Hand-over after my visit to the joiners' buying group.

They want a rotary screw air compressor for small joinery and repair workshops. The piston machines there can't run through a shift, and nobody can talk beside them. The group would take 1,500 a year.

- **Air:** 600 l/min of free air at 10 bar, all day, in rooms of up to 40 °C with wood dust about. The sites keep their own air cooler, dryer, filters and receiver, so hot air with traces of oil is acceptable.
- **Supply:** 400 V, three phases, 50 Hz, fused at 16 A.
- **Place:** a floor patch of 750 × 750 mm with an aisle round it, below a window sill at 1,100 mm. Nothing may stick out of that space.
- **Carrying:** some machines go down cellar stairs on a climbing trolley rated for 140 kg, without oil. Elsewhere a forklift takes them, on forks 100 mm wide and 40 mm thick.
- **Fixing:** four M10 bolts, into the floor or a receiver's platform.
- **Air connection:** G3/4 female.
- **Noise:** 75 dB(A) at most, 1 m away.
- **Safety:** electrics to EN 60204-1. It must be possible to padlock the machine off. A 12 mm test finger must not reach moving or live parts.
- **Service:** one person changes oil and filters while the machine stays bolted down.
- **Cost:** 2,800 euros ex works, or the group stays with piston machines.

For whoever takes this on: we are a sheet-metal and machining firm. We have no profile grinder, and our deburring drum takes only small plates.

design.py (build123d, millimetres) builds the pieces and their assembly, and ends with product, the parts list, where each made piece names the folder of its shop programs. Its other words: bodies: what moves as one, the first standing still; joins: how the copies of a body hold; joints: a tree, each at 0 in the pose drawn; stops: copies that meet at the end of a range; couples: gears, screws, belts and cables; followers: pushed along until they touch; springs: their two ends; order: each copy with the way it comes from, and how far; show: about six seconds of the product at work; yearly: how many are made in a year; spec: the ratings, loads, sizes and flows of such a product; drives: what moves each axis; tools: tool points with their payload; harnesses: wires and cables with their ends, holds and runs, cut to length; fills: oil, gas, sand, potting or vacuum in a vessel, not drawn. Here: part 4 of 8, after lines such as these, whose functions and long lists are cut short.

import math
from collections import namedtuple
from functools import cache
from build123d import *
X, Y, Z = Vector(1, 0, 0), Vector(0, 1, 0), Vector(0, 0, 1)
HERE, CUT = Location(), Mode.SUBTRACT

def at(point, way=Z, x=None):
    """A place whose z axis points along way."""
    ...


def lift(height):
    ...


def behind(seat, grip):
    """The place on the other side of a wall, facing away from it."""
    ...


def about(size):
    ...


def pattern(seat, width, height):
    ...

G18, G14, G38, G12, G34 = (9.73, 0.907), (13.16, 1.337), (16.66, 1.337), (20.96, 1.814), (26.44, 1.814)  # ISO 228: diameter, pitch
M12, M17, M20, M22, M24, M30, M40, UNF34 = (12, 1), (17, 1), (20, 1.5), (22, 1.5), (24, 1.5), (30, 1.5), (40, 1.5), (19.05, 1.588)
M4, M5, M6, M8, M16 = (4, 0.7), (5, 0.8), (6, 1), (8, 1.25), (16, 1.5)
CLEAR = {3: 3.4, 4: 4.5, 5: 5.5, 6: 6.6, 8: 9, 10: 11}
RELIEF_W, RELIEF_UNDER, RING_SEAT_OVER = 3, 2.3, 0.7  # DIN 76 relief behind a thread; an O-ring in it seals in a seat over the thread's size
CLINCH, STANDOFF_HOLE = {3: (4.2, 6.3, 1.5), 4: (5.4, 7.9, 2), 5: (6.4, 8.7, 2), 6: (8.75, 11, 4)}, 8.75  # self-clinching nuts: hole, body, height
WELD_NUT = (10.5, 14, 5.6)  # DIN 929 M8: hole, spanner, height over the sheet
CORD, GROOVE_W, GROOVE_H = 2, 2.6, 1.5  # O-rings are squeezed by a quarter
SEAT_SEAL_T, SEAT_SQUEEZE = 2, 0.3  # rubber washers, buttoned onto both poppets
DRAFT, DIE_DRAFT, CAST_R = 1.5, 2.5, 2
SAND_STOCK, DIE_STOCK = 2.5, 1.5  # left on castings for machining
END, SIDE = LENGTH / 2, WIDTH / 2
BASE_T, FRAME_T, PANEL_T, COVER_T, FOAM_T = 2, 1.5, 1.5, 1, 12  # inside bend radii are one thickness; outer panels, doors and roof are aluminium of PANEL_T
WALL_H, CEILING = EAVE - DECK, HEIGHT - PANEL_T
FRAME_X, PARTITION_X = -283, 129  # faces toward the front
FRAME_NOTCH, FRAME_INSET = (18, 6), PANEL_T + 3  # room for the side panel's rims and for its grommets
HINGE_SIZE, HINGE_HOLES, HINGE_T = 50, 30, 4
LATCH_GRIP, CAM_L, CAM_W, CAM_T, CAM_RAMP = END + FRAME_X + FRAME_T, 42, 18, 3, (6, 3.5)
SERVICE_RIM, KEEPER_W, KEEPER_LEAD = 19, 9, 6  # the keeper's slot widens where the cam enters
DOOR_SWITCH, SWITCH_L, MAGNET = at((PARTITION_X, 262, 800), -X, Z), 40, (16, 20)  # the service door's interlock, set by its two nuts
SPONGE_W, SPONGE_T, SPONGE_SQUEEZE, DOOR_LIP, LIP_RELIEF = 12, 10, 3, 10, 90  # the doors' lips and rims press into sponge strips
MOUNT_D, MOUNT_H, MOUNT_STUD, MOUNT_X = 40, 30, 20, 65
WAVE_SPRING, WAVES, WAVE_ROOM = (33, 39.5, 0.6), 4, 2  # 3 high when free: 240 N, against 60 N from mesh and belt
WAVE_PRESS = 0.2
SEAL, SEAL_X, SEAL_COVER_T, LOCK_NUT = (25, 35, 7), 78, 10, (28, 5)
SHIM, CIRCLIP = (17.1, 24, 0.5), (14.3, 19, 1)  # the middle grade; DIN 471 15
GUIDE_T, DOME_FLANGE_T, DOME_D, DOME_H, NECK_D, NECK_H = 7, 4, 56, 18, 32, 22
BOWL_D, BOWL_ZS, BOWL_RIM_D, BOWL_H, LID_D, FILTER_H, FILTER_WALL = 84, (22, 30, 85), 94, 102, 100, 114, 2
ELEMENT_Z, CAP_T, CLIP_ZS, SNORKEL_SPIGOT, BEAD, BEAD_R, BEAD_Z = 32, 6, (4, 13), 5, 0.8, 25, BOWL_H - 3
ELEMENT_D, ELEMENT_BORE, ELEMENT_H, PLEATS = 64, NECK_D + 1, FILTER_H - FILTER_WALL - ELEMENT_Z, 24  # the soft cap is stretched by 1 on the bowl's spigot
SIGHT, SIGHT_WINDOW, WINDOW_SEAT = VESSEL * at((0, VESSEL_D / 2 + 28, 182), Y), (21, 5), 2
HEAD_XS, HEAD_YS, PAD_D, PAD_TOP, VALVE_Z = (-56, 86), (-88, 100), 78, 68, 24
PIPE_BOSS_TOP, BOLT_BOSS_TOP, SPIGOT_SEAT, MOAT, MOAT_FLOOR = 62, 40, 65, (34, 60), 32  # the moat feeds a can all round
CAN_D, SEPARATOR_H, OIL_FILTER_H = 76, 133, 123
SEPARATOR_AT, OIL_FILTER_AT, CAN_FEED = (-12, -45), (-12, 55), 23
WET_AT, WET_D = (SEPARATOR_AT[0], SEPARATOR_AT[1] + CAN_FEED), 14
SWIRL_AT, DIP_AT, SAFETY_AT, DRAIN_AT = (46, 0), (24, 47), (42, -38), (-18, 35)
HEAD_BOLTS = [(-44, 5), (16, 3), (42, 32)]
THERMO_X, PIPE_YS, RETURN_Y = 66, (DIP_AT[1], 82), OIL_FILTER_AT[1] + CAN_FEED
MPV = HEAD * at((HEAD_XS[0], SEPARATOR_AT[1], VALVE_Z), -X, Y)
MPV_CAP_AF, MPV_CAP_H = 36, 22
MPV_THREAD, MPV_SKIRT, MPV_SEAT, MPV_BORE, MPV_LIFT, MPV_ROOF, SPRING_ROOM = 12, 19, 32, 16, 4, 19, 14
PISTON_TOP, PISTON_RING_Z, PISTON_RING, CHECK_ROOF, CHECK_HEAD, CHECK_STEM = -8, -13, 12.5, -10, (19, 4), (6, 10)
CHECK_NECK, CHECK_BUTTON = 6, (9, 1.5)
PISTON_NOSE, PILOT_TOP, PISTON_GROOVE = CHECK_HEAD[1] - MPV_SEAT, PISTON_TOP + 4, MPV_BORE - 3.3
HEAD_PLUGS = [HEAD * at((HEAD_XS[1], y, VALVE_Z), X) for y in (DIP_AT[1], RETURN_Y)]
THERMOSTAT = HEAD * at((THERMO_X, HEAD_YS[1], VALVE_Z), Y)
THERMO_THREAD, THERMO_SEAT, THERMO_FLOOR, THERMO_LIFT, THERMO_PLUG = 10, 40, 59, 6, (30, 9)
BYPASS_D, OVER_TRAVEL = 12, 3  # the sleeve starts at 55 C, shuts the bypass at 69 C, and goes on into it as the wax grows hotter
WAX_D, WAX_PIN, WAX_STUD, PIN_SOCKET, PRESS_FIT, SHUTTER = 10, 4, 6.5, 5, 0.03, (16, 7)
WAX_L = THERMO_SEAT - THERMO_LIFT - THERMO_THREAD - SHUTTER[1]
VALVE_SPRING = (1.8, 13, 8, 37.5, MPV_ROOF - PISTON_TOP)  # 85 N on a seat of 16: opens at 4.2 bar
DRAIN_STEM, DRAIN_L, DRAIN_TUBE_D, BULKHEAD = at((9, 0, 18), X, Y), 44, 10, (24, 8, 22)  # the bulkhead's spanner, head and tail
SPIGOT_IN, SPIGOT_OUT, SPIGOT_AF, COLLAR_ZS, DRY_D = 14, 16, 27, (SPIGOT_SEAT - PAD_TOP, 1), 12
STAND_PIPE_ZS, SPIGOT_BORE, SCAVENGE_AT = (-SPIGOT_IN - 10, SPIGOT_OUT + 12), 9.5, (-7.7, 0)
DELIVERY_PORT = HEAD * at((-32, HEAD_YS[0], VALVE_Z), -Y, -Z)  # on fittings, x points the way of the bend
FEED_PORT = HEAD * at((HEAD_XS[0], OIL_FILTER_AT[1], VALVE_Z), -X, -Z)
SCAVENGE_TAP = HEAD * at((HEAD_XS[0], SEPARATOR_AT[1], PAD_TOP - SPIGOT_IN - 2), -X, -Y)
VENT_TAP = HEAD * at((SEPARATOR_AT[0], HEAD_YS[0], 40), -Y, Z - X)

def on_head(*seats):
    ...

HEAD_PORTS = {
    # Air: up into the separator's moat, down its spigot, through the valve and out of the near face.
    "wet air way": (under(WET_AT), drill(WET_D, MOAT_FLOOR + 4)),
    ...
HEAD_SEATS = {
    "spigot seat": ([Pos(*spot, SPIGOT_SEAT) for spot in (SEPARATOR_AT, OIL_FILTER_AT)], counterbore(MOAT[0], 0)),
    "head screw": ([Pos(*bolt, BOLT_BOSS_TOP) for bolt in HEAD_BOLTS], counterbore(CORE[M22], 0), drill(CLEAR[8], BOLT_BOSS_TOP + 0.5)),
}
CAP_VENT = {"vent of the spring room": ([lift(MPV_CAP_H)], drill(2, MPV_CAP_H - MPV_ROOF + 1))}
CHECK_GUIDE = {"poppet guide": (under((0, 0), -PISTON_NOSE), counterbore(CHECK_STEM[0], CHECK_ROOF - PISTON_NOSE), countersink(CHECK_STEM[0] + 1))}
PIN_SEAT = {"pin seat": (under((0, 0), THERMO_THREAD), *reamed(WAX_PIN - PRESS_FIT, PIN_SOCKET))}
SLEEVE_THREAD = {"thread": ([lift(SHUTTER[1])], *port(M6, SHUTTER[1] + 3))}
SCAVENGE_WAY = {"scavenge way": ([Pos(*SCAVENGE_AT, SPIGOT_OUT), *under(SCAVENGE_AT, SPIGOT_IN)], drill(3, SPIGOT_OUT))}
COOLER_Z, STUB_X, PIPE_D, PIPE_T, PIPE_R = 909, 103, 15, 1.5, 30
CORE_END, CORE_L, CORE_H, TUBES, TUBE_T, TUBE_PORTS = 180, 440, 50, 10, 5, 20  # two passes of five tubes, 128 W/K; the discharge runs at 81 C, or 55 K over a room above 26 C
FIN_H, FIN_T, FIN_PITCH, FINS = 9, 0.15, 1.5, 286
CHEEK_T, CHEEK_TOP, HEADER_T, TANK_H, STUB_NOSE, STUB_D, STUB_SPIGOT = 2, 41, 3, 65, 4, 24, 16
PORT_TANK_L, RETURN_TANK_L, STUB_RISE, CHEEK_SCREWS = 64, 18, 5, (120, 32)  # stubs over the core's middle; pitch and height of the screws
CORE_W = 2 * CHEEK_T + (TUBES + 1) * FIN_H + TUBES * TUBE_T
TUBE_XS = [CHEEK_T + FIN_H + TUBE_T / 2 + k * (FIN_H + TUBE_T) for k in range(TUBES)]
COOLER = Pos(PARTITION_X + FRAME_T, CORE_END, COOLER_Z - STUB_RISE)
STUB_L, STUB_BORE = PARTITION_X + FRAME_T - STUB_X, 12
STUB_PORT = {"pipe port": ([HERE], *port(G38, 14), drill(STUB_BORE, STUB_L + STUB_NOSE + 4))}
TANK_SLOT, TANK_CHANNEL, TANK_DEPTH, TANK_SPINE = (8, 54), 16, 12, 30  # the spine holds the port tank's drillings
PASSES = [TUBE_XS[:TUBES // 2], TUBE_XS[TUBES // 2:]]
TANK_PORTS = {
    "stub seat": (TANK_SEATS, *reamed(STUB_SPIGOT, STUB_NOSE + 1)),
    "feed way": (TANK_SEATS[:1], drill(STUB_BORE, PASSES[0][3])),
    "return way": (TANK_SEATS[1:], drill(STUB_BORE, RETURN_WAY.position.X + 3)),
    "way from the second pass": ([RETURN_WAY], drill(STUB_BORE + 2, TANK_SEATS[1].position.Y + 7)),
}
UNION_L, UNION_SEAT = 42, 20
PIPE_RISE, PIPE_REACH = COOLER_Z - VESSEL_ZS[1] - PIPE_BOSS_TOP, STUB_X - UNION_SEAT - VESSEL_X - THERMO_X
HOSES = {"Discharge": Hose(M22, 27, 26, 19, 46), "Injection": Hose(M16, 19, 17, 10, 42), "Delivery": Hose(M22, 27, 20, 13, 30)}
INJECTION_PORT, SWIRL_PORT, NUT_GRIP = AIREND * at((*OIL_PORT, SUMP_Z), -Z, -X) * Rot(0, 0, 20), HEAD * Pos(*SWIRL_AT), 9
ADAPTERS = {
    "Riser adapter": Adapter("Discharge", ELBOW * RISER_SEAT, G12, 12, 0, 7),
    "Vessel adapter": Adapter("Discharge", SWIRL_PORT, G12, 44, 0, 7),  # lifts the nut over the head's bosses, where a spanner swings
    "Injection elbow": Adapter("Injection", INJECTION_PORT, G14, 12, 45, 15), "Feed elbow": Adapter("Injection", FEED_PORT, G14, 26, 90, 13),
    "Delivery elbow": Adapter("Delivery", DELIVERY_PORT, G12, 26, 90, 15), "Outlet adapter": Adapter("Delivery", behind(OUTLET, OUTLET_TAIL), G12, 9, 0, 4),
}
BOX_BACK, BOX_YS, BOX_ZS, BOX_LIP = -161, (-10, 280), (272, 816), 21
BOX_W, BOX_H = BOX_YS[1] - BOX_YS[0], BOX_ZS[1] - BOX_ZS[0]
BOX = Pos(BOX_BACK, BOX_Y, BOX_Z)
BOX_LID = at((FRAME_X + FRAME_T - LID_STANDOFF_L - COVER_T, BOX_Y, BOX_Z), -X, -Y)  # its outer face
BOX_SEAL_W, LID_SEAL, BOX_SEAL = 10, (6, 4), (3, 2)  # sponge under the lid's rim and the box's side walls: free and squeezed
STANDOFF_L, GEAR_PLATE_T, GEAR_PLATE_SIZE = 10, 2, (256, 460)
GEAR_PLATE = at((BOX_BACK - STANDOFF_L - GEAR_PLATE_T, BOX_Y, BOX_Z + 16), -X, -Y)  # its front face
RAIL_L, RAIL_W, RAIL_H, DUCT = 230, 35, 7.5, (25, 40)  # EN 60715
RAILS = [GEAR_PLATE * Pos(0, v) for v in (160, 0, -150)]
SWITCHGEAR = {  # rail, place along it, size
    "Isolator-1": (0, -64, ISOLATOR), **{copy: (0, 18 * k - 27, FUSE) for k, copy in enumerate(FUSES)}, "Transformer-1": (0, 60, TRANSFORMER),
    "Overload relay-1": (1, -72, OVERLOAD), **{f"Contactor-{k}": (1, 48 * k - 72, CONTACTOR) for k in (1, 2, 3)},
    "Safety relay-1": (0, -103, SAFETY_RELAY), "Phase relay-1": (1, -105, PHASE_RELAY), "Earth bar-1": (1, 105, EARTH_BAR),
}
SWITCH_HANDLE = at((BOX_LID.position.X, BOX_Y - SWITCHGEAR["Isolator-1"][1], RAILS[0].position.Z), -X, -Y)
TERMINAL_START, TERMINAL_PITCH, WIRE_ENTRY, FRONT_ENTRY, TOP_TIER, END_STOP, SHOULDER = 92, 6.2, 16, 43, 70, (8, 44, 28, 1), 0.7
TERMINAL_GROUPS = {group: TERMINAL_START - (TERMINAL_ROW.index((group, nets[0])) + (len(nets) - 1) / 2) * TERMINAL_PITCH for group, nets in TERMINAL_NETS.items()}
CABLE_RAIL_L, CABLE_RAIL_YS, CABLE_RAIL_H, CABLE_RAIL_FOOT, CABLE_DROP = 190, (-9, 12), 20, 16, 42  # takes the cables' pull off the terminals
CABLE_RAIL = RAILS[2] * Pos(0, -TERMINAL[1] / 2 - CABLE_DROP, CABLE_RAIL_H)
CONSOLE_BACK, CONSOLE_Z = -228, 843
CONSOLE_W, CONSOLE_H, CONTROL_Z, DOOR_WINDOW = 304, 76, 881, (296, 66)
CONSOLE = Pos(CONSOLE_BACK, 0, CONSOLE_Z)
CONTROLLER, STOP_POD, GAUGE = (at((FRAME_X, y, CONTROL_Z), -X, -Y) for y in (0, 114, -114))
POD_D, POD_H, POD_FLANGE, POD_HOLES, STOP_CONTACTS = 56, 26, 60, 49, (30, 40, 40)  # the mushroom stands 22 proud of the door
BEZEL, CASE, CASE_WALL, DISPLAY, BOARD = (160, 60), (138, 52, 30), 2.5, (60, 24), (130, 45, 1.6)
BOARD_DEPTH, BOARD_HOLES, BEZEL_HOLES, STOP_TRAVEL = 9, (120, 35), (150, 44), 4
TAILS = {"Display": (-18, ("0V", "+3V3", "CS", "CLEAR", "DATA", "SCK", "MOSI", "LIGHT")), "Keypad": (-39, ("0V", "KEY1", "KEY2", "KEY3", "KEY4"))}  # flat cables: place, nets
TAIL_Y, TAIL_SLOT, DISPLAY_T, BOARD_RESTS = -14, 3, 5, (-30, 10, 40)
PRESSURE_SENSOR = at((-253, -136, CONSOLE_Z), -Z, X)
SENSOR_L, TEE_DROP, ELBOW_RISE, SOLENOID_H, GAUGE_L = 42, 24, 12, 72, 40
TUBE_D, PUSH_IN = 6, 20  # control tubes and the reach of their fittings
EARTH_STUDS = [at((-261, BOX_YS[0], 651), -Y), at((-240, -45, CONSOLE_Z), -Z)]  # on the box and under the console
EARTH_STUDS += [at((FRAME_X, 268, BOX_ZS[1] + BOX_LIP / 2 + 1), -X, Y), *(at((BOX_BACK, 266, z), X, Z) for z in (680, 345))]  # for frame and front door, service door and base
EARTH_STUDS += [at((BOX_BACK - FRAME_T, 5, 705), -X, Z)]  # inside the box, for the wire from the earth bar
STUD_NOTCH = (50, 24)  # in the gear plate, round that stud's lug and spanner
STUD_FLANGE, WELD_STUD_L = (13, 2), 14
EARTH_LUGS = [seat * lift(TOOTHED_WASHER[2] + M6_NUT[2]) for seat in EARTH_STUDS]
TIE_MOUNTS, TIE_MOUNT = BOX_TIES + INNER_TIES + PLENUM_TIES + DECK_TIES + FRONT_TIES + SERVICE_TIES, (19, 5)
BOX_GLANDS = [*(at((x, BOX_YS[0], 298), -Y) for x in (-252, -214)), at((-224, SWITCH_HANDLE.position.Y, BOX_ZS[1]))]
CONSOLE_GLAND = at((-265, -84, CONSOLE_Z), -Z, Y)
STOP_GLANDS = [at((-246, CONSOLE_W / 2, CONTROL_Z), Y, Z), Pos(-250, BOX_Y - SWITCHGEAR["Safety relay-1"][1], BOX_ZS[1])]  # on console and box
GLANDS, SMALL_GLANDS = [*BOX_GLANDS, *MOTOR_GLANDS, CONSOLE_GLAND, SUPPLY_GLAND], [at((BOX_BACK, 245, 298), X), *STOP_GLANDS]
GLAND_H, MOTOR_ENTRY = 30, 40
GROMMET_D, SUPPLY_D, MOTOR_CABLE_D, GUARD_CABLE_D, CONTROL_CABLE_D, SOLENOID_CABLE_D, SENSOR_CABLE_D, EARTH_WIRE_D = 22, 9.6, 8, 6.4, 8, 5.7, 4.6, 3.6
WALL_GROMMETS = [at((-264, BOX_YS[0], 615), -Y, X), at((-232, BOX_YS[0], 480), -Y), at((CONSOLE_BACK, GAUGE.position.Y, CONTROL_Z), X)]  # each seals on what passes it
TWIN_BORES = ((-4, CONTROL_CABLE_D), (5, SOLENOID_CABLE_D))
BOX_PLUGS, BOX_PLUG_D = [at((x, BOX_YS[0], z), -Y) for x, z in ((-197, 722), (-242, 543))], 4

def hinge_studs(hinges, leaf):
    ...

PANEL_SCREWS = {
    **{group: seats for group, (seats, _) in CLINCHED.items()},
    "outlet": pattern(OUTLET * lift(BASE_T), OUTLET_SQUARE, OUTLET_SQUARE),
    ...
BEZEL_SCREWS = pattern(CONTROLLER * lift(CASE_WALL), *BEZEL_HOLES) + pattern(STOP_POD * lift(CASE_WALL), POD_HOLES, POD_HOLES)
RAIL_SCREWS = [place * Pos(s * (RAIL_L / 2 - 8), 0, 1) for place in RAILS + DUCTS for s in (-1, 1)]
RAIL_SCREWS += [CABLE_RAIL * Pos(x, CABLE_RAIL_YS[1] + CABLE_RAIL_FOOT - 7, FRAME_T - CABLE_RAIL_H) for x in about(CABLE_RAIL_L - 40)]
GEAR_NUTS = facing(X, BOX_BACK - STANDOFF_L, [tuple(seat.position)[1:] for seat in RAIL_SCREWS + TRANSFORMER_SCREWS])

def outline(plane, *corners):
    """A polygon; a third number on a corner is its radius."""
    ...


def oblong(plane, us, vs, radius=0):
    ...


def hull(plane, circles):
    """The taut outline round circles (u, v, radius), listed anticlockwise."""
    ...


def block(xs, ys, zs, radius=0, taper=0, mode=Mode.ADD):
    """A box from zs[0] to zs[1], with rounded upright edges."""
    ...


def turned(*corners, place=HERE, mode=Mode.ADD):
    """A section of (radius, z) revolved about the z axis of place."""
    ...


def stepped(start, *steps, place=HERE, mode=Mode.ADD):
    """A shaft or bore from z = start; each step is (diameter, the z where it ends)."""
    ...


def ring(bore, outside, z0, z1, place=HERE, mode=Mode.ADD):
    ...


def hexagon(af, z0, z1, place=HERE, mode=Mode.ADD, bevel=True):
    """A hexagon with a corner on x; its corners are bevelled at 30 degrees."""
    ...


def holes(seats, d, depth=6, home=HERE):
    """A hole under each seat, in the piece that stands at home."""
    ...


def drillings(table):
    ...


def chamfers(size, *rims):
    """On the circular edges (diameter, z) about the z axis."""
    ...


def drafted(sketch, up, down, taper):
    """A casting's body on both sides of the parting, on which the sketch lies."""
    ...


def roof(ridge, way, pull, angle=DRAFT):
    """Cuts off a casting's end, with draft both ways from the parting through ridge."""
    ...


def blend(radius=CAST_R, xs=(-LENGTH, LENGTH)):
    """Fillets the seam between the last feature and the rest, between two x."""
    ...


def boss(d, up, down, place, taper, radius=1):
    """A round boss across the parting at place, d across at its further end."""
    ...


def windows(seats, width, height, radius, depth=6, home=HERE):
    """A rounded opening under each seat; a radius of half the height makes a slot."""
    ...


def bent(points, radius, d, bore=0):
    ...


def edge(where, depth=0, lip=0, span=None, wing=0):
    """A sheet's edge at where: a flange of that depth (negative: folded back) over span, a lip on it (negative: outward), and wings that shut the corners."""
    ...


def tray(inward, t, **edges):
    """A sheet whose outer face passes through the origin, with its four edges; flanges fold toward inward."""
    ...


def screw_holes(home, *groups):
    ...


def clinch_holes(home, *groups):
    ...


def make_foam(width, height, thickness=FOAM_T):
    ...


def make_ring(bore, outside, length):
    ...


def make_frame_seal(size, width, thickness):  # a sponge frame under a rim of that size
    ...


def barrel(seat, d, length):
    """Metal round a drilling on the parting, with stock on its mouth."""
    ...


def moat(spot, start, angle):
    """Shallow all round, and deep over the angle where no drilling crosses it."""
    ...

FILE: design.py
@cache
def head_casting():
    """Two cups for the cans, barrels for valves and galleries, and four feet; the die parts through the barrels."""
    foot, (valve, delivery, feed, thermostat, hot, cool) = VALVE_Z + DIE_STOCK, on_head(MPV, DELIVERY_PORT, FEED_PORT, THERMOSTAT, *HEAD_PLUGS)
    parting, overrun, (first, second, third) = Plane.XY.offset(VALVE_Z), 14, HEAD_BOLTS

    def upright(spot, d, top, down, radius=1):
        boss(d, top + DIE_STOCK - VALVE_Z, down, Pos(*spot, VALVE_Z), DIE_DRAFT, radius)

    def branch(seat, d, length):
        barrel(seat * lift(overrun), d, length + overrun)

    def web(sketch, up, down, radius):
        with BuildPart() as plate:
            drafted(sketch, up, down, DIE_DRAFT)
            fillet(plate.faces().filter_by(Axis.Z).edges(), radius)
        add(plate.part)

    def pad(tap):  # for a tube fitting
        seat = Plane(*on_head(tap))
        rise = seat.origin.Z - VALVE_Z
        web(oblong(Plane(seat.origin - Z * rise, x_dir=seat.z_dir, z_dir=Z), (-overrun, 8), about(20), 4), rise + 8, 3, CAST_R)

    stages = [  # each is blended into those before it
        [(web, hull(parting, [(THERMO_X, y, 15.5) for y in PIPE_YS]), PIPE_BOSS_TOP + DIE_STOCK - VALVE_Z, 2, 1)],
        [(branch, hot, 21, 66), (web, hull(parting, [(*DIP_AT, 14), (*third, 10)]), BOLT_BOSS_TOP + DIE_STOCK - VALVE_Z, foot, 1)],
        [(branch, cool, 21, 108)],
        [(upright, OIL_FILTER_AT, PAD_D, PAD_TOP, 5, 4)],
        [(web, hull(parting, [(*first, 8), (*SEPARATOR_AT, 30), (*second, 8), (*OIL_FILTER_AT, 9)]), 4, 8, 3)],
        [(upright, SEPARATOR_AT, PAD_D, PAD_TOP, 5, 4)],
        [(upright, WET_AT, 26, MOAT_FLOOR - 2, foot)],
        [(web, oblong(parting, (WET_AT[0] - 5, WET_AT[0] + 5), (WET_AT[1], OIL_FILTER_AT[1]), 4.5), 30, 13, 2.5)],
        [(upright, OIL_FILTER_AT, 32, MOAT_FLOOR, 17, 5), (branch, valve, 42, 60)],
        [(branch, delivery, 32, 40), (barrel, feed, 24, 44), (pad, SCAVENGE_TAP), *((upright, bolt, 18, BOLT_BOSS_TOP, foot) for bolt in (first, second)), (pad, VENT_TAP)],
    ]
    with BuildPart() as part:
        barrel(thermostat, 36, 82)
        for stage in stages:
            with BuildPart():
                for feature, *sizes in stage:
                    feature(*sizes)
            blend()
        with BuildPart(mode=Mode.INTERSECT):
            block(about(SIDE), about(SIDE), about(SIDE))
            for way, face in ((-X, -HEAD_XS[0]), (X, HEAD_XS[1]), (-Y, -HEAD_YS[0])):
                roof(way * (face + 2 * DIE_STOCK) + Z * VALVE_Z, way, Z, DIE_DRAFT)
            moat(SEPARATOR_AT, -55, 180)
            moat(OIL_FILTER_AT, 30, 270)
    return part.part


def make_separator_head():
    """The manifold under both cans, with the bores of the minimum pressure valve and the thermostat."""
    with BuildPart() as part:
        add(head_casting())
        block(HEAD_XS, HEAD_YS, (0, PAD_TOP), mode=Mode.INTERSECT)
        block((THERMO_X - 20, SIDE), HEAD_YS, (PIPE_BOSS_TOP, PAD_TOP), mode=CUT)
        drillings(HEAD_SEATS | HEAD_PORTS)
    return part.part


def spigot(size):
    """Two threads, each with its relief, on both sides of a hexagon collar."""
    low, high = COLLAR_ZS
    stepped(-SPIGOT_IN, (size[0], low - RELIEF_W), (size[0] - RELIEF_UNDER, high + RELIEF_W), (size[0], SPIGOT_OUT))
    chamfers(1, (size[0], -SPIGOT_IN), (size[0], SPIGOT_OUT))
    hexagon(SPIGOT_AF, low, high, bevel=False)


def make_separator_spigot():  # M22 x 1.5; dry air leaves by the stand pipe, caught oil by the drilling beside it
    (foot, top), d = STAND_PIPE_ZS, DRY_D - 0.05
    with BuildPart() as part:
        spigot(M22)
        stepped(foot, (d, top))
        chamfers(0.5, (d, foot), (d, top))
        stepped(foot, (SPIGOT_BORE, top), mode=CUT)
        drillings(SCAVENGE_WAY)
    return part.part


def make_filter_spigot():  # 3/4-16 UNF
    with BuildPart() as part:
        spigot(UNF34)
        stepped(-SPIGOT_IN, (SPIGOT_BORE, SPIGOT_OUT), mode=CUT)
    return part.part


def make_spring(spring):
    wire, outside, *_, fitted = spring
    return make_ring(outside - 2 * wire, outside, fitted)


def screw_plug(size, length, af, high):
    """Its O-ring lies in the thread's relief."""
    stepped(-length, (size[0], -RELIEF_W), (size[0] - RELIEF_UNDER, 0))
    chamfers(1.2, (size[0], -length))
    hexagon(af, 0, high)


def make_valve_cap():
    skirt = MPV_BORE + 5
    with BuildPart() as part:
        screw_plug(M30, MPV_THREAD, MPV_CAP_AF, MPV_CAP_H)
        stepped(-MPV_SKIRT, (skirt, -MPV_THREAD))
        stepped(-MPV_SKIRT, (MPV_BORE, PISTON_TOP + MPV_LIFT), (SPRING_ROOM, MPV_ROOF), mode=CUT)
        chamfers(0.8, (skirt, -MPV_SKIRT), (MPV_BORE, -MPV_SKIRT))
        drillings(CAP_VENT)
    return part.part


def make_valve_piston():
    d, nose, pilot, heel = MPV_BORE - 0.05, MPV_BORE - 4, VALVE_SPRING[1] - 2 * VALVE_SPRING[0] - 1, PISTON_NOSE + 7
    with BuildPart() as part:
        stepped(PISTON_NOSE, (nose, heel), (d, PISTON_TOP), (pilot, PILOT_TOP))
        chamfers(0.5, (nose, PISTON_NOSE), (d, heel), (d, PISTON_TOP), (pilot, PILOT_TOP))
        ring(PISTON_GROOVE, MPV_BORE, PISTON_RING_Z - GROOVE_W / 2, PISTON_RING_Z + GROOVE_W / 2, mode=CUT)
        drillings(CHECK_GUIDE)
    return part.part


def make_check_poppet():
    (d, t), stem, tip = CHECK_HEAD, CHECK_STEM[0] - 0.15, -SEAT_SQUEEZE - CHECK_BUTTON[1]
    with BuildPart() as part:
        stepped(tip, (CHECK_BUTTON[0], -SEAT_SQUEEZE), (CHECK_NECK, SEAT_SEAL_T - SEAT_SQUEEZE), (d, t), (stem, t + CHECK_STEM[1]))
        chamfers(0.3, (d, t), (stem, t + CHECK_STEM[1]))
        chamfers(1, (CHECK_BUTTON[0], tip))
    return part.part


def make_thermostat_plug():
    with BuildPart() as part:
        screw_plug(M24, THERMO_THREAD, *THERMO_PLUG)
        drillings(PIN_SEAT)
    return part.part


def make_thermostat_sleeve():  # screwed against the wax element's shoulder; its nose shuts the bypass
    (d, length), nose = SHUTTER, BYPASS_D - 0.2
    with BuildPart() as part:
        stepped(0, (nose, OVER_TRAVEL), (d, length))
        chamfers(0.4, (nose, 0), (d, OVER_TRAVEL), (d, length))
        drillings(SLEEVE_THREAD)
    return part.part


# ---------------------------------------------------------------- oil cooler


def make_cooler_tube():  # a multi-port extrusion
    pitch = (CORE_H - 1) / TUBE_PORTS
    with BuildPart() as part:
        with BuildSketch(Plane.XZ.offset(-HEADER_T - 1)):
            RectangleRounded(TUBE_T, CORE_H, 1.5)
            with GridLocations(0, pitch, 1, TUBE_PORTS):
                RectangleRounded(TUBE_T - 2, pitch - 1, 0.5, mode=CUT)
        extrude(amount=CORE_L + 2 * (HEADER_T + 1))
    return part.part


def make_cooler_fin():  # a folded strip
    half = FIN_T / 2
    upper, lower = [], []
    for k in range(FINS):
        x, rising = k * FIN_PITCH, 1 if k % 2 == 0 else -1
        upper += [(x - rising * half, z) for z in (FIN_T, FIN_H)[::rising]]
        lower += [(x + rising * half, z) for z in (0, FIN_H - FIN_T)[::rising]]
    upper[0], upper[-1] = (upper[0][0], 0), (upper[-1][0], 0)
    with BuildPart() as part:
        extrude(outline(Plane.XZ, *lower, *upper[::-1]), CORE_H, dir=Y)
    return part.part


def make_cooler_cheek():  # its ends are folded in and brazed to the header plates
    fold = dict(depth=CHEEK_T + FIN_H - 0.5, span=about(TANK_H))
    with BuildPart() as part:
        tray(X, CHEEK_T, near=edge(-CORE_L, **fold), far=edge(0, **fold), bottom=edge(-TANK_H / 2), top=edge(CHEEK_TOP))
        screw_holes(COOLER, "cooler")
    return part.part


def make_header_plate():
    with BuildPart() as part:
        block((0, CORE_W), (0, HEADER_T), about(TANK_H))
        windows([at((x, HEADER_T, 0), Y, Z) for x in TUBE_XS], CORE_H + 0.1, TUBE_T + 0.1, 1.5)
    return part.part


def tank_ways(rooms):
    """The channel of each room, then the slot of each tube: both ends of its middle line as (x, z), and its width."""
    width, length = TANK_SLOT
    channels = [([(sum(pair) / 2, STUB_RISE) for pair in (tubes[:2], tubes[-2:])], TANK_CHANNEL) for tubes in rooms]
    return channels + [([(x, z) for z in about(length - width)], width) for x in TUBE_XS]


def tank(rooms):
    block((0, CORE_W), (0, RETURN_TANK_L), about(TANK_H))
    for ends, width in tank_ways(rooms):
        extrude(hull(Plane.XZ, [(*end, width / 2) for end in ends]), -TANK_DEPTH, mode=CUT)


def make_port_tank():  # two rooms: oil goes out by the first five tubes and comes back by the others
    with BuildPart() as part:
        tank(PASSES)
        block((0, CORE_W), (RETURN_TANK_L, PORT_TANK_L), [STUB_RISE + z for z in about(TANK_SPINE)])
        drillings(TANK_PORTS)
    return part.part


def make_return_tank():
    with BuildPart() as part:
        tank([TUBE_XS])
    return part.part


def make_cooler_stub():
    nose, end = STUB_SPIGOT - 0.1, -STUB_L - STUB_NOSE
    with BuildPart() as part:
        stepped(0, (STUB_D, -STUB_L), (nose, end))
        chamfers(0.5, (STUB_D, 0), (nose, end))
        drillings(STUB_PORT)
    return part.part


def make_oil_pipe():
    with BuildPart() as part:
        bent([(0, 0, UNION_SEAT), (0, 0, PIPE_RISE), (PIPE_REACH, 0, PIPE_RISE)], PIPE_R, PIPE_D, PIPE_D - 2 * PIPE_T)
    return part.part


# ---------------------------------------------------------------- electrics


def make_electrical_box():
    depth, (near, far), (low, high) = BOX_BACK - FRAME_X - FRAME_T, about(BOX_W), about(BOX_H)
    with BuildPart() as part:
        tray(-X, FRAME_T, near=edge(near, depth - BOX_SEAL[1], wing=2 * FRAME_T), far=edge(far, depth - BOX_SEAL[1], wing=2 * FRAME_T),
             bottom=edge(low, depth, -BOX_LIP, wing=1), top=edge(high, depth, -BOX_LIP, wing=1))
        holes([*BOX_GLANDS, SMALL_GLANDS[0], STOP_GLANDS[1]], M20[0] + 0.5, home=BOX)
        holes(BOX_PLUGS, BOX_PLUG_D, home=BOX)
        holes(WALL_GROMMETS[:2], GROMMET_D, home=BOX)
        holes([EARTH_STUDS[0], *EARTH_STUDS[2:]], CLEAR[6], home=BOX)
        holes(PANEL_SCREWS["gear plate"], STANDOFF_HOLE, 20, BOX)
        clinch_holes(BOX, "box")
    return part.part


def make_box_lid():
    depth, (left, right), (near, far) = FRAME_X - BOX_LID.position.X - LID_SEAL[1], about(BOX_W), about(BOX_H)
    shut, tucked = 2 * COVER_T, COVER_T - 0.4
    with BuildPart() as part:
        tray(-Z, COVER_T, left=edge(left, depth, wing=shut), right=edge(right, depth, wing=shut), near=edge(near, depth, wing=tucked), far=edge(far, depth, wing=tucked))
        holes([SWITCH_HANDLE], M22[0] + 0.5, home=BOX_LID)
        screw_holes(BOX_LID, "box lid")
    return part.part


def make_lid_seal():
    return make_frame_seal((BOX_W - 2, BOX_H - 2), BOX_SEAL_W, LID_SEAL[0])


def make_box_seal():
    return make_foam(BOX_SEAL_W, BOX_H - 2 * FRAME_T, BOX_SEAL[0])


def make_gear_plate():
    with BuildPart() as part:
        block(about(GEAR_PLATE_SIZE[0]), about(GEAR_PLATE_SIZE[1]), (-GEAR_PLATE_T, 0), 5)
        windows([EARTH_LUGS[5] * Pos(-STUD_NOTCH[0] / 4, 0, 2 * GEAR_PLATE_T + 1)], *STUD_NOTCH, 5, home=GEAR_PLATE)
        screw_holes(GEAR_PLATE, "gear plate")
        holes(GEAR_NUTS, CLINCH[4][0], home=GEAR_PLATE)
    return part.part


def make_cable_rail():
    (left, right), (low, high) = about(CABLE_RAIL_L), CABLE_RAIL_YS
    with BuildPart() as part:
        tray(-Z, FRAME_T, left=edge(left), right=edge(right), near=edge(low), far=edge(high, CABLE_RAIL_H, -CABLE_RAIL_FOOT))
        windows([Pos(along + side, 0) * Rot(0, 0, 90) for along in TERMINAL_GROUPS.values() for side in about(9)], 6, 3, 1.5)
        holes(RAIL_SCREWS[-2:], CLEAR[4], home=CABLE_RAIL)
    return part.part


def make_console():
    """Encloses the backs of the controls and carries the pressure sensor."""
    depth, (near, far) = CONSOLE_BACK - FRAME_X - FRAME_T, about(CONSOLE_W)
    with BuildPart() as part:
        tray(-X, FRAME_T, near=edge(near, depth, -BOX_LIP, wing=1), far=edge(far, depth, -BOX_LIP, wing=1),
             bottom=edge(0, depth - 0.5, wing=2 * FRAME_T), top=edge(CONSOLE_H, depth - 0.5, wing=2 * FRAME_T))
        holes([PRESSURE_SENSOR], M12[0] + 0.5, home=CONSOLE)
        holes([CONSOLE_GLAND, STOP_GLANDS[0]], M20[0] + 0.5, home=CONSOLE)
        holes(WALL_GROMMETS[2:], GROMMET_D, home=CONSOLE)
        holes([EARTH_STUDS[1]], CLEAR[6], home=CONSOLE)
        clinch_holes(CONSOLE, "console")
    return part.part


def make_controller_case():
    (w, h, depth), wall, (keypad_x, keys) = CASE, CASE_WALL, TAILS["Keypad"]
    with BuildPart() as part:
        block(about(BEZEL[0]), about(BEZEL[1]), (0, wall), 4, DRAFT)
        block(about(w), about(h), (1, -depth), 3.5, 0.6)
        blend(0.8)
        with BuildPart(mode=CUT) as room:
            block(about(w - 2 * wall + 0.9), about(h - 2 * wall + 0.9), (-depth, 0), 1.8, 0.6)
            fillet(room.edges().group_by(Axis.Z)[-1], 1)
        with BuildSketch(Plane.XY.offset(1)), Locations(*((x, 0) for x in BOARD_RESTS)), GridLocations(0, h - 8, 1, 2):  # rests under the board's edges
            Rectangle(1.5, 5)
        extrude(amount=-BOARD_DEPTH - 1, taper=1)
        blend(0.7)
        for post in pattern(HERE, *BOARD_HOLES):
            turned((0, 0), (0, 1), (4, 1), (4, 0), (2.9, 0, 0.7), (2.7, -BOARD_DEPTH), (1.2, -BOARD_DEPTH), (1.1, 0, 0.7), place=post)
        windows([lift(wall)], *DISPLAY, 1, wall)
        windows([Pos(keypad_x, -TAIL_Y, wall)], len(keys) + 4, TAIL_SLOT, 1, wall)
        holes(pattern(lift(wall), *BEZEL_HOLES), CLEAR[3], wall)
    return part.part


def pod_room():
    r, top = POD_D / 2 - CASE_WALL, POD_H - CASE_WALL
    with BuildPart() as part:
        turned((0, -1), (r + 4, -1), (r + 4, 0), (r + top * math.tan(math.radians(DRAFT)), 0, 2), (r, top, 1), (0, top))
    return part.part


def make_stop_pod():  # carries the emergency stop out through the door's window
    r = POD_D / 2
    with BuildPart() as part:
        block(about(POD_FLANGE), about(POD_FLANGE), (0, CASE_WALL), 4, DRAFT)
        turned((0, 0), (r + POD_H * math.tan(math.radians(DRAFT)), 0), (r, POD_H, 3), (0, POD_H))
        blend(0.8)
        add(pod_room(), mode=CUT)
        holes([lift(POD_H)], M22[0] + 0.5)  # IEC 60947-5-1
        holes(BEZEL_SCREWS[4:], CLEAR[3], home=STOP_POD)
    return part.part


def make_controller_board():
    with BuildPart() as part:
        block(about(BOARD[0]), about(BOARD[1]), (0, BOARD[2]), 1)
        holes(pattern(lift(BOARD[2]), *BOARD_HOLES), 3.2)
        for x, nets in TAILS.values():
            windows([Pos(x, TAIL_Y, BOARD[2])], len(nets) + 4, TAIL_SLOT, 1)
    return part.part


# ---------------------------------------------------------------- bought parts


@cache
def make_pan_screw(d, length):  # ISO 7045
    head, high = {2.9: (5.5, 2.4), 3: (5.6, 2.4), 4: (8, 3.1), 5: (9.5, 3.7), 6: (12, 4.6)}[d]
    with BuildPart() as part:
        turned((0, -length), (d / 2, -length), (d / 2, 0), (head / 2, 0), (head / 2, high, high / 2), (0, high))
        for size in ((d, d / 5), (d / 5, d)):
            block(about(size[0]), about(size[1]), (high / 2, high), mode=CUT)
    return part.part


def make_cap_screw(d, length):  # ISO 4762
    head, key = {5: (8.5, 4), 6: (10, 5), 8: (13, 6)}[d]
    with BuildPart() as part:
        stepped(-length, (d, 0), (head, d))
        chamfer(part.edges().sort_by(Axis.Z)[-1], d / 10)
        hexagon(key, d / 2, d, mode=CUT, bevel=False)
    return part.part


def make_countersunk_screw(d, length):  # ISO 10642
    with BuildPart() as part:
        turned((0, -length), (d / 2, -length), (d / 2, -0.62 * d), (1.12 * d, 0), (0, 0))
        hexagon(0.6 * d, -0.4 * d, 0, mode=CUT, bevel=False)
    return part.part


def make_hex_bolt(d, length):  # ISO 4017
    af, high = {6: (10, 4), 8: (13, 5.3), 10: (16, 6.4)}[d]
    with BuildPart() as part:
        hexagon(af, 0, high)
        stepped(-length, (d, 0))
    return part.part


def make_stud(d, length):
    with BuildPart() as part:
        stepped(-length, (d, 0))
        chamfers(0.6, (d, -length))
    return part.part


def make_nut(d, af, high):
    with BuildPart() as part:
        hexagon(af, 0, high, bevel=high > af / 5)
        holes([lift(high)], d, high)
    return part.part


def make_stop_nut(d):  # ISO 7040
    af, high, top = {5: (8, 4.7, 6.2), 6: (10, 5.2, 7), 8: (13, 6.8, 9.2)}[d]
    with BuildPart() as part:
        add(make_nut(d, af, high))
        turned((d / 2, high), (0.47 * af, high), (0.47 * af, top, d / 10), (d / 2, top))
    return part.part


def make_weld_pin():
    """Its bulb snaps through a grommet."""
    with BuildPart() as part:
        turned((0, 0), (7, 0), (7, 0.8), (3, 0.8), (3, 6.3), (3.6, 7.3), (3.6, 9.5), (2, 14), (0, 14))
    return part.part


def make_weld_stud():
    with BuildPart() as part:
        stepped(0, STUD_FLANGE, (M6[0], WELD_STUD_L))
        chamfers(0.6, (M6[0], WELD_STUD_L))
    return part.part


def make_weld_nut():  # DIN 929
    hole, af, high = WELD_NUT
    with BuildPart() as part:
        hexagon(af, 0, high, bevel=False)
        stepped(-0.9, (hole - 0.1, 0))
        holes([lift(high)], M8[0], high + 1)
    return part.part


@cache
def make_clinch_nut(d):
    hole, body, high = CLINCH[d]
    with BuildPart() as part:
        stepped(-0.9, (hole, 0), (body, high))
        holes([lift(high)], d)
    return part.part


def make_o_ring(bore):
    with BuildPart() as part:
        Torus((bore + CORD) / 2, CORD / 2)
    return part.part


def make_front_seal():  # along the top, the hinge side and the sill; the side panel's rim covers the fourth side
    near, far = FRAME_NOTCH[0] - SIDE, SIDE - 0.3
    with BuildPart() as part:
        block((-SPONGE_T, 0), (near, far), (0, WALL_H))
        block((-SPONGE_T, 0), (near, far - SPONGE_W), (SPONGE_W, WALL_H - SPONGE_W), mode=CUT)
    return part.part


def make_service_seal():  # the service door's stop
    face = SIDE - SERVICE_RIM + SPONGE_SQUEEZE
    with BuildPart() as part:
        block((-SPONGE_W, 0), (face - SPONGE_T, face), (FRAME_NOTCH[1], WALL_H - FRAME_NOTCH[1]))
    return part.part


def make_grommet(hole, bore, wall):
    with BuildPart() as part:
        turned((0, -wall - 2), (hole / 2 - 0.5, -wall - 2), (0.55 * hole, -wall), (hole / 2, -wall), (hole / 2, 0), (hole / 2 + 2.5, 0), (hole / 2 + 2.5, 2, 1), (0, 2))
        if bore:
            holes([lift(2)], bore, wall + 4)
    return part.part


def make_twin_grommet():
    with BuildPart() as part:
        add(make_grommet(GROMMET_D, 0, FRAME_T))
        for x, bore in TWIN_BORES:
            holes([Pos(x, 0, 2)], bore)
    return part.part


def make_mount():
    with BuildPart() as part:
        stepped(-MOUNT_STUD, (8, 0), (MOUNT_D, MOUNT_H), (8, MOUNT_H + MOUNT_STUD))
    return part.part


def make_hinge_leaf(leaf):
    """leaf is -1 for the fixed half, with the outer knuckles, the pin and countersunk holes, and 1 for the moving half with its studs."""
    pin, half, third = at((0, 0, HINGE_T), Y), HINGE_SIZE / 2, 10
    with BuildPart() as part:
        block(sorted((leaf * (HINGE_T + 0.3), leaf * half)), about(HINGE_SIZE), (0, HINGE_T), 1)
        for ys in ([(-third + 0.05, third - 0.05)] if leaf > 0 else [(-half, -third), (third, half)]):
            block(sorted((0, leaf * 2 * HINGE_T)), ys, (0.5, HINGE_T))
            stepped(ys[0], (2 * HINGE_T - 0.4, ys[1]), place=pin)
        stepped(-third, (4.05 if leaf > 0 else 4, third), place=pin, mode=CUT if leaf > 0 else Mode.ADD)
        if leaf > 0:
            for stud in hinge_studs([HERE], leaf):
                stepped(-9, (5, 0), place=stud)
        else:
            with Locations(*hinge_studs([lift(HINGE_T)], leaf)):
                CounterSinkHole(CLEAR[5] / 2, 1.12 * M5[0], HINGE_T, 90)
    return part.part


def make_latch_housing():
    with BuildPart() as part:
        stepped(-18, (M22[0], 0), (28, 1))
        stepped(1, (17, -8), (10.1, -18), mode=CUT)
    return part.part


def make_latch_spindle():
    with BuildPart() as part:
        stepped(-LATCH_GRIP, (14, -18.05), (10, -8), (16, -6))
        block(about(8), about(8), (-6, 0))  # square drive for the key
        block(about(8), about(8), (-LATCH_GRIP - CAM_T, -LATCH_GRIP))
    return part.part


def make_latch_cam():
    """The tongue's edges and tip are ramps, which draw the door onto its seal."""
    (run, drop), face, back, root = CAM_RAMP, -LATCH_GRIP, -LATCH_GRIP - CAM_T, CAM_W / 2
    with BuildPart() as part:
        block((root, CAM_L), about(CAM_W), (face - drop - 1.5, face - drop))
        block((root, CAM_L), about(CAM_W), (face - drop, face), taper=math.degrees(math.atan(run / drop)))
        block((-root, root + run + 1), about(CAM_W), (back, face), 5)
        block(about(8), about(8), (back, face), mode=CUT)
    return part.part


def make_bearing_ring(size, inner, contact=0):
    """With a contact angle the track climbs along z, so that the outer ring thrusts the inner one that way."""
    bore, outside, width = size
    track, seat = bore + 0.32 * (outside - bore) + (0 if inner else 0.06), bore if inner else outside
    if not contact:
        return make_ring(*sorted((track, seat)), width)
    low, high = track / 2, track / 2 + width / 3 * math.tan(math.radians(contact))
    with BuildPart() as part:
        turned((seat / 2, 0), (low, 0), (low, width / 3), (high, 2 * width / 3), (high, width), (seat / 2, width))
    return part.part


def make_lock_nut():  # KM3
    with BuildPart() as part:
        ring(M17[0], LOCK_NUT[0], 0.5, LOCK_NUT[1])
        ring(M17[0], 24, 0, 0.5)
        with PolarLocations(LOCK_NUT[0] / 2, 4):
            Box(4, 4, 2 * LOCK_NUT[1], mode=CUT)
    return part.part


def make_wave_spring():  # its grip keeps the outer ring from turning
    (bore, outside, t), steps = WAVE_SPRING, 6
    rise = WAVE_ROOM + 2 * WAVE_PRESS - t
    with BuildPart() as wave:
        loft([Rot(0, 0, 360 / WAVES * k / steps) * lift(rise * math.sin(math.pi * k / steps) ** 2 - WAVE_PRESS) * oblong(Plane.XZ, (bore / 2, outside / 2), (0, t)) for k in range(steps + 1)], ruled=True)
    with BuildPart() as part, PolarLocations(0, WAVES):
        add(wave.part)
    return part.part


def make_circlip():  # DIN 471
    groove, outside, t = CIRCLIP
    with BuildPart() as part:
        with BuildSketch():
            Circle(outside / 2)
            with PolarLocations(groove / 2 + 2, 2, -14, 56):
                Circle(1.8)
                Circle(0.85, mode=CUT)
            Circle(groove / 2, mode=CUT)
            Rectangle(outside, 1.2, align=(Align.MIN, Align.CENTER), mode=CUT)
        extrude(amount=t)
    return part.part


def make_shaft_seal():
    r, big, width = SEAL[0] / 2, SEAL[1] / 2, SEAL[2]
    with BuildPart() as part:
        turned((big, 0), (big, width), (r + 0.6, width), (r, 2), (r, 1), (r + 1.5, 1), (r + 2, width - 1.5), (big - 1.5, width - 1.5), (big - 1.5, 0))
    return part.part


def make_ball(d):
    with BuildPart() as part:
        Sphere(d / 2)
    return part.part


def make_wax_element():
    tip = -WAX_L - WAX_STUD
    with BuildPart() as part:
        stepped(tip, (M6[0], -WAX_L), (WAX_D, -6), (WAX_D + 3, -3), (WAX_D - 2, 0))  # stud, cup, crimped collar and guide
        chamfers(0.5, (M6[0], tip))
        holes([HERE], WAX_PIN + 0.05, 12)
    return part.part


def make_filter_element():
    """A ring of pleated paper."""
    with BuildPart() as part:
        with BuildSketch():
            for less, mode in ((1, Mode.ADD), (3.5, CUT)):
                radii = (ELEMENT_D / 2 - less, ELEMENT_BORE / 2 + 5.5 - less)
                Polygon(*(tuple((X * radii[k % 2]).rotate(Axis.Z, 180 * k / PLEATS))[:2] for k in range(2 * PLEATS)), align=None, mode=mode)
        extrude(amount=ELEMENT_H - 2 * CAP_T)
    return part.part

def make_hose_clip():
    d = NECK_D + 2 * FILTER_WALL
    with BuildPart() as part:
        turned((d / 2 - 0.05, 0), (d / 2 + 0.75, 0), (d / 2 + 0.84, 9), (d / 2 + 0.04, 9))  # the band lies on the neck's draft
        with Locations(lift(4.5)), PolarLocations(d / 2 + 1, 13, 205, 130):  # the worm's rack is pressed into the band
            Box(1, 1.4, 5, mode=CUT)
        stepped(-8, (9, 8), place=at((-d / 2 - 5, 0, 4.5), -Y))
        hexagon(7, 8, 13, at((-d / 2 - 5, 0, 4.5), -Y))
    return part.part


def make_can(thread, height):
    """A spin-on cartridge: gasket, pierced base plate, and the medium on its perforated core."""
    r = CAN_D / 2
    with BuildPart() as part:
        turned((0, 1.5), (31, 1.5), (31, 0), (35.5, 0), (35.5, 1.5), (r + 1, 1.5), (r + 1, 7), (r, 8), (r, height, 10), (0, height))
        turned((18, 12), (r - 1, 12), (r - 1, height - 1, 9), (18, height - 1), mode=CUT)
        ring(35, 60, 18, height - 12)
        stepped(0, (thread[0], 14), (26, height - 12), mode=CUT)
        holes([Rot(0, 0, 60 * k) * Pos(0, CAN_FEED, 12) for k in range(6)], 8, 12)
        holes([at((r - 2, 0, z), X) for z in (60, 90)], 12, CAN_D - 4)
    return part.part


def make_plug(thread, af, high, length):
    with BuildPart() as part:
        hexagon(af, 0, high)
        stepped(-length, (thread[0], 0))
    return part.part


def make_socket_plug(thread):  # DIN 906
    with BuildPart() as part:
        stepped(-7, (thread[0], 0))
        hexagon(round(thread[0] / 2), -4, 0, mode=CUT, bevel=False)
    return part.part


def make_sight_glass():
    d, t = SIGHT_WINDOW
    with BuildPart() as part:
        add(make_plug(G34, 32, 9, 10))
        stepped(-10, (d - 3, WINDOW_SEAT), (d, WINDOW_SEAT + t), (d - 2, 9), mode=CUT)  # the rim is rolled over the window
    return part.part


def make_safety_valve():
    with BuildPart() as part:
        add(make_plug(G14, 19, 10, 10))
        stepped(10, (17, 44), (8, 48), (14, 54))
        holes([at((9, 0, 18), X)], 6, 18)
    return part.part


def make_drain_body():
    with BuildPart() as part:
        add(make_plug(G14, 19, 8, 9))
        block(about(18), about(18), (8, 30), 3)
        stepped(30, (17, DRAIN_L - 3), (13, DRAIN_L - 1.5), (17, DRAIN_L))
        holes([lift(DRAIN_L)], DRAIN_TUBE_D - 3, 20)
        stepped(0, (6.1, -3), (8.1, -5), place=DRAIN_STEM, mode=CUT)
    return part.part


def make_drain_handle():
    with BuildPart() as part:
        stepped(-5, (8, -3.1), (6, 2))
        block((-6, 20), about(10), (2, 7), 3)
    return part.part


def make_drain_bulkhead():
    af, head, tail = BULKHEAD
    with BuildPart() as part:
        add(make_plug(M20, af, head, 12))
        stepped(-tail, (17, 1.5 - tail), (13, 3 - tail), (17, -12))
        stepped(-tail, (DRAIN_TUBE_D - 3, head - 11), (G14[0], head), mode=CUT)
    return part.part


def make_idle_valve():
    """Lets the rotors draw a little air while the inlet poppet is shut, and none out."""
    with BuildPart() as part:
        add(make_plug(G18, 12, 18, 7))
        turned((0, 18), (5, 18), (4, 30, 1), (0, 30))  # the sintered filter
        stepped(-7, (2.5, 0), mode=CUT)
    return part.part


def make_temperature_sensor():
    with BuildPart() as part:
        add(make_plug(G12, 25, 10, 12))
        stepped(-26, (7, -12))
    return part.part


def make_union():  # ISO 8434-1, 15L to G3/8
    with BuildPart() as part:
        add(make_plug(G38, 27, 11, 12))
        stepped(0, (22, UNION_L - 1))
        hexagon(27, UNION_L - 18, UNION_L)
        stepped(-12, (11, UNION_SEAT), (PIPE_D, UNION_L), mode=CUT)
    return part.part


def nut_seat(adapter):
    """Where the hose's swivel nut begins on an adapter."""
    return lift(adapter.rise) * Rot(0, adapter.angle, 0) * lift(adapter.reach)


def make_adapter(name):
    adapter = ADAPTERS[name]
    (d, _), af, *_ = HOSES[adapter.hose]
    seat, way = nut_seat(adapter), adapter.thread[0] - 6
    with BuildPart() as part:
        add(make_plug(adapter.thread, af, min(adapter.rise, 0.45 * af), 12))
        stepped(0, (d - 2, adapter.rise))
        if adapter.angle:
            with Locations(lift(adapter.rise)):
                Sphere(d / 2 + 0.5)
        stepped(-adapter.reach, (d, NUT_GRIP), place=seat)
        holes([seat * lift(NUT_GRIP)], way, adapter.reach + NUT_GRIP)
        stepped(-12, (way + 0.5, adapter.rise + (way / 2 - 1 if adapter.angle else 0)), mode=CUT)
    return part.part


def make_hose_end(name):
    """Swivel nut, tail and ferrule, with the marks of the eight crimping dies."""
    (thread_d, _), af, d, bore, ferrule = HOSES[name]
    with BuildPart() as part:
        hexagon(af, 0, 0.65 * af)
        stepped(0, (0.75 * af, af), (d + 3, af + 5), (d + 2, af + 7), (d + 3, af + ferrule))
        with BuildSketch(Plane.XY.offset(af + 7)), PolarLocations(d / 2 + 2.1, 8):
            Rectangle(2, d / 2)
        extrude(amount=ferrule, mode=CUT)
        stepped(0, (thread_d, NUT_GRIP), (bore - 3, af + ferrule), mode=CUT)
    return part.part


def make_push_in(*ways, rise):
    """A G1/8 push-in fitting with a tube socket along each way."""
    with BuildPart() as part:
        add(make_plug(G18, 13, 5, 7))
        stepped(0, (9, rise))
        with Locations(lift(rise)):
            Sphere(6.5)
        for way in ways:
            stepped(0, (11, PUSH_IN - 3), (8, PUSH_IN - 1.5), (11, PUSH_IN), place=at((0, 0, rise), way))
        holes([at((0, 0, rise), way) * lift(PUSH_IN) for way in ways], TUBE_D - 2.5, PUSH_IN)
        stepped(-7, (TUBE_D - 2, rise + 2), mode=CUT)
    return part.part


def make_tube_elbow():
    """A G1/8 swivel elbow whose nut clamps the tube on a support sleeve."""
    mouth = at((0, 0, ELBOW_RISE), X, Y)
    with BuildPart() as part:
        add(make_plug(G18, 13, 5, 7))
        stepped(0, (9, ELBOW_RISE))
        with Locations(lift(ELBOW_RISE)):
            Sphere(6.5)
        stepped(0, (10, PUSH_IN), place=mouth)
        hexagon(12, PUSH_IN - 10, PUSH_IN, mouth)
        holes([mouth * lift(PUSH_IN)], TUBE_D - 2.5, PUSH_IN)
        stepped(-7, (TUBE_D - 2, ELBOW_RISE + 2), mode=CUT)
    return part.part


def make_solenoid_valve():
    with BuildPart() as part:
        add(make_plug(G18, 19, 20, 7))
        block(about(22), (-11, 19), (20, 50), 3)
        block(about(20), (19, 42), (23, 47), 2)  # form B plug
        stepped(50, (14, 54), (10, SOLENOID_H))
        hexagon(12, SOLENOID_H - 10, SOLENOID_H)
        stepped(-7, (3, SOLENOID_H), mode=CUT)  # open without current
    return part.part


def make_pressure_sensor():
    with BuildPart() as part:
        add(make_plug(M12, 22, 8, 14))
        stepped(0, (20, 18), (15, SENSOR_L))
        hexagon(17, SENSOR_L - 12, SENSOR_L)
        holes([lift(SENSOR_L)], G18[0], 9)
    return part.part


def make_gauge():
    with BuildPart() as part:
        stepped(-GAUGE_L, (11, -24), (M40[0], 0), (48, 5))
        holes([lift(5)], 40, 1.5)
        holes([behind(HERE, GAUGE_L)], TUBE_D - 2.5, 10)
        with BuildSketch(Plane.XY.offset(3.5)):  # scale and pointer
            with PolarLocations(17, 9, -45, 270, endpoint=True):
                Rectangle(4, 0.8)
            with PolarLocations(5, 1, 225):
                Rectangle(18, 1.2)
        extrude(amount=0.4)
    return part.part


def make_door_magnet():
    with BuildPart() as part:
        stepped(0, MAGNET)
        holes([behind(HERE, 0)], M4[0], 9)
    return part.part


def make_stop_body():
    with BuildPart() as part:
        stepped(-14, (M22[0], 0), (50, 1), (29, 9))
        holes([lift(9)], 16.1, 16)
    return part.part


def make_stop_contacts():
    with BuildPart() as part:
        block(about(STOP_CONTACTS[0]), about(STOP_CONTACTS[1]), (0, STOP_CONTACTS[2]), 3)
        stepped(0, (M22[0], 14), mode=CUT)
    return part.part


def make_stop_button():
    with BuildPart() as part:
        turned((0, STOP_TRAVEL - 7), (8, STOP_TRAVEL - 7), (8, 9 + STOP_TRAVEL), (14, 9 + STOP_TRAVEL), (20, 19), (20, 28, 5), (0, 28))
    return part.part


def make_display():
    with BuildPart() as part:
        block(about(DISPLAY[0] + 8), about(DISPLAY[1] + 8), (0, DISPLAY_T))
    return part.part


def make_keypad():
    with BuildPart() as part:
        block(about(CASE[0]), about(CASE[1] + 2), (0, 0.6), 3)
        windows([lift(0.6)], *DISPLAY, 1)
        for key in pattern(HERE, 100, 24):
            stepped(0, (15, 1.4), place=key)
    return part.part


def make_gland(bore=10):
    with BuildPart() as part:
        add(make_plug(M20, 24, 5, 9))
        turned((0, 0), (10, 0), (10, GLAND_H, 4), (0, GLAND_H))
        hexagon(24, 10, GLAND_H - 5)
        holes([lift(GLAND_H)], bore, GLAND_H + 9)
    return part.part


@cache
def make_tie_mount():
    size, high = TIE_MOUNT
    with BuildPart() as part:
        block(about(size), about(size), (0, 1.5), 2)
        block(about(10), about(6), (0, high), 1)
        block(about(5), about(size), (1.5, high - 1.5), mode=CUT)
    return part.part


def make_rail():
    half = [(13.5, 0), (13.5, RAIL_H - 1), (RAIL_W / 2, RAIL_H - 1), (RAIL_W / 2, RAIL_H), (12.5, RAIL_H), (12.5, 1)]
    with BuildPart() as part:
        extrude(outline(Plane.YZ, *half, *((-y, z) for y, z in half[::-1])), RAIL_L / 2, both=True)
        holes(RAIL_SCREWS[:2], CLEAR[4], home=RAILS[0])
    return part.part


def make_duct(row):
    """With its lid on; fingers are broken out opposite the units on the rails over and under it."""
    width, high = DUCT
    units = [(rail, along) for rail, along, _ in SWITCHGEAR.values()] + [(2, along) for along in TERMINAL_GROUPS.values()]
    with BuildPart() as part:
        block(about(RAIL_L), about(width), (0, high))
        block(about(RAIL_L), about(width - 2), (1, high - 1), mode=CUT)
        with Locations(lift(high / 2 + 2)):
            with GridLocations(12.5, 0, 17, 1):
                Box(4, width, high - 12, mode=CUT)
            with Locations(*((along, width * (row + 0.5 - rail)) for rail, along in units if rail - row in (0, 1))):
                Box(30, 4, high - 12, mode=CUT)
        with Locations(lift(high)), GridLocations(RAIL_L, 0, 2, 1):  # the lid ends short of the screws
            Box(30, width - 2, 4, mode=CUT)
        holes(RAIL_SCREWS[:2], CLEAR[4], home=RAILS[0])
    return part.part


def make_rail_housing(width, height, depth):
    """Clips on the rail; it has a shoulder over and under its nose."""
    shoulder, nose = SHOULDER * depth, 0.28 * height
    half = [(RAIL_W / 2, 0), (RAIL_W / 2, -1), (RAIL_W / 2 - 0.6, -1), (RAIL_W / 2, -3), (height / 2, -3), (height / 2, shoulder, 1), (nose, shoulder), (nose, depth, 1.5)]
    with BuildPart() as part:
        extrude(outline(Plane.YZ, *half, *((-y, *rest) for y, *rest in half[::-1])), width / 2, both=True)
    return part.part
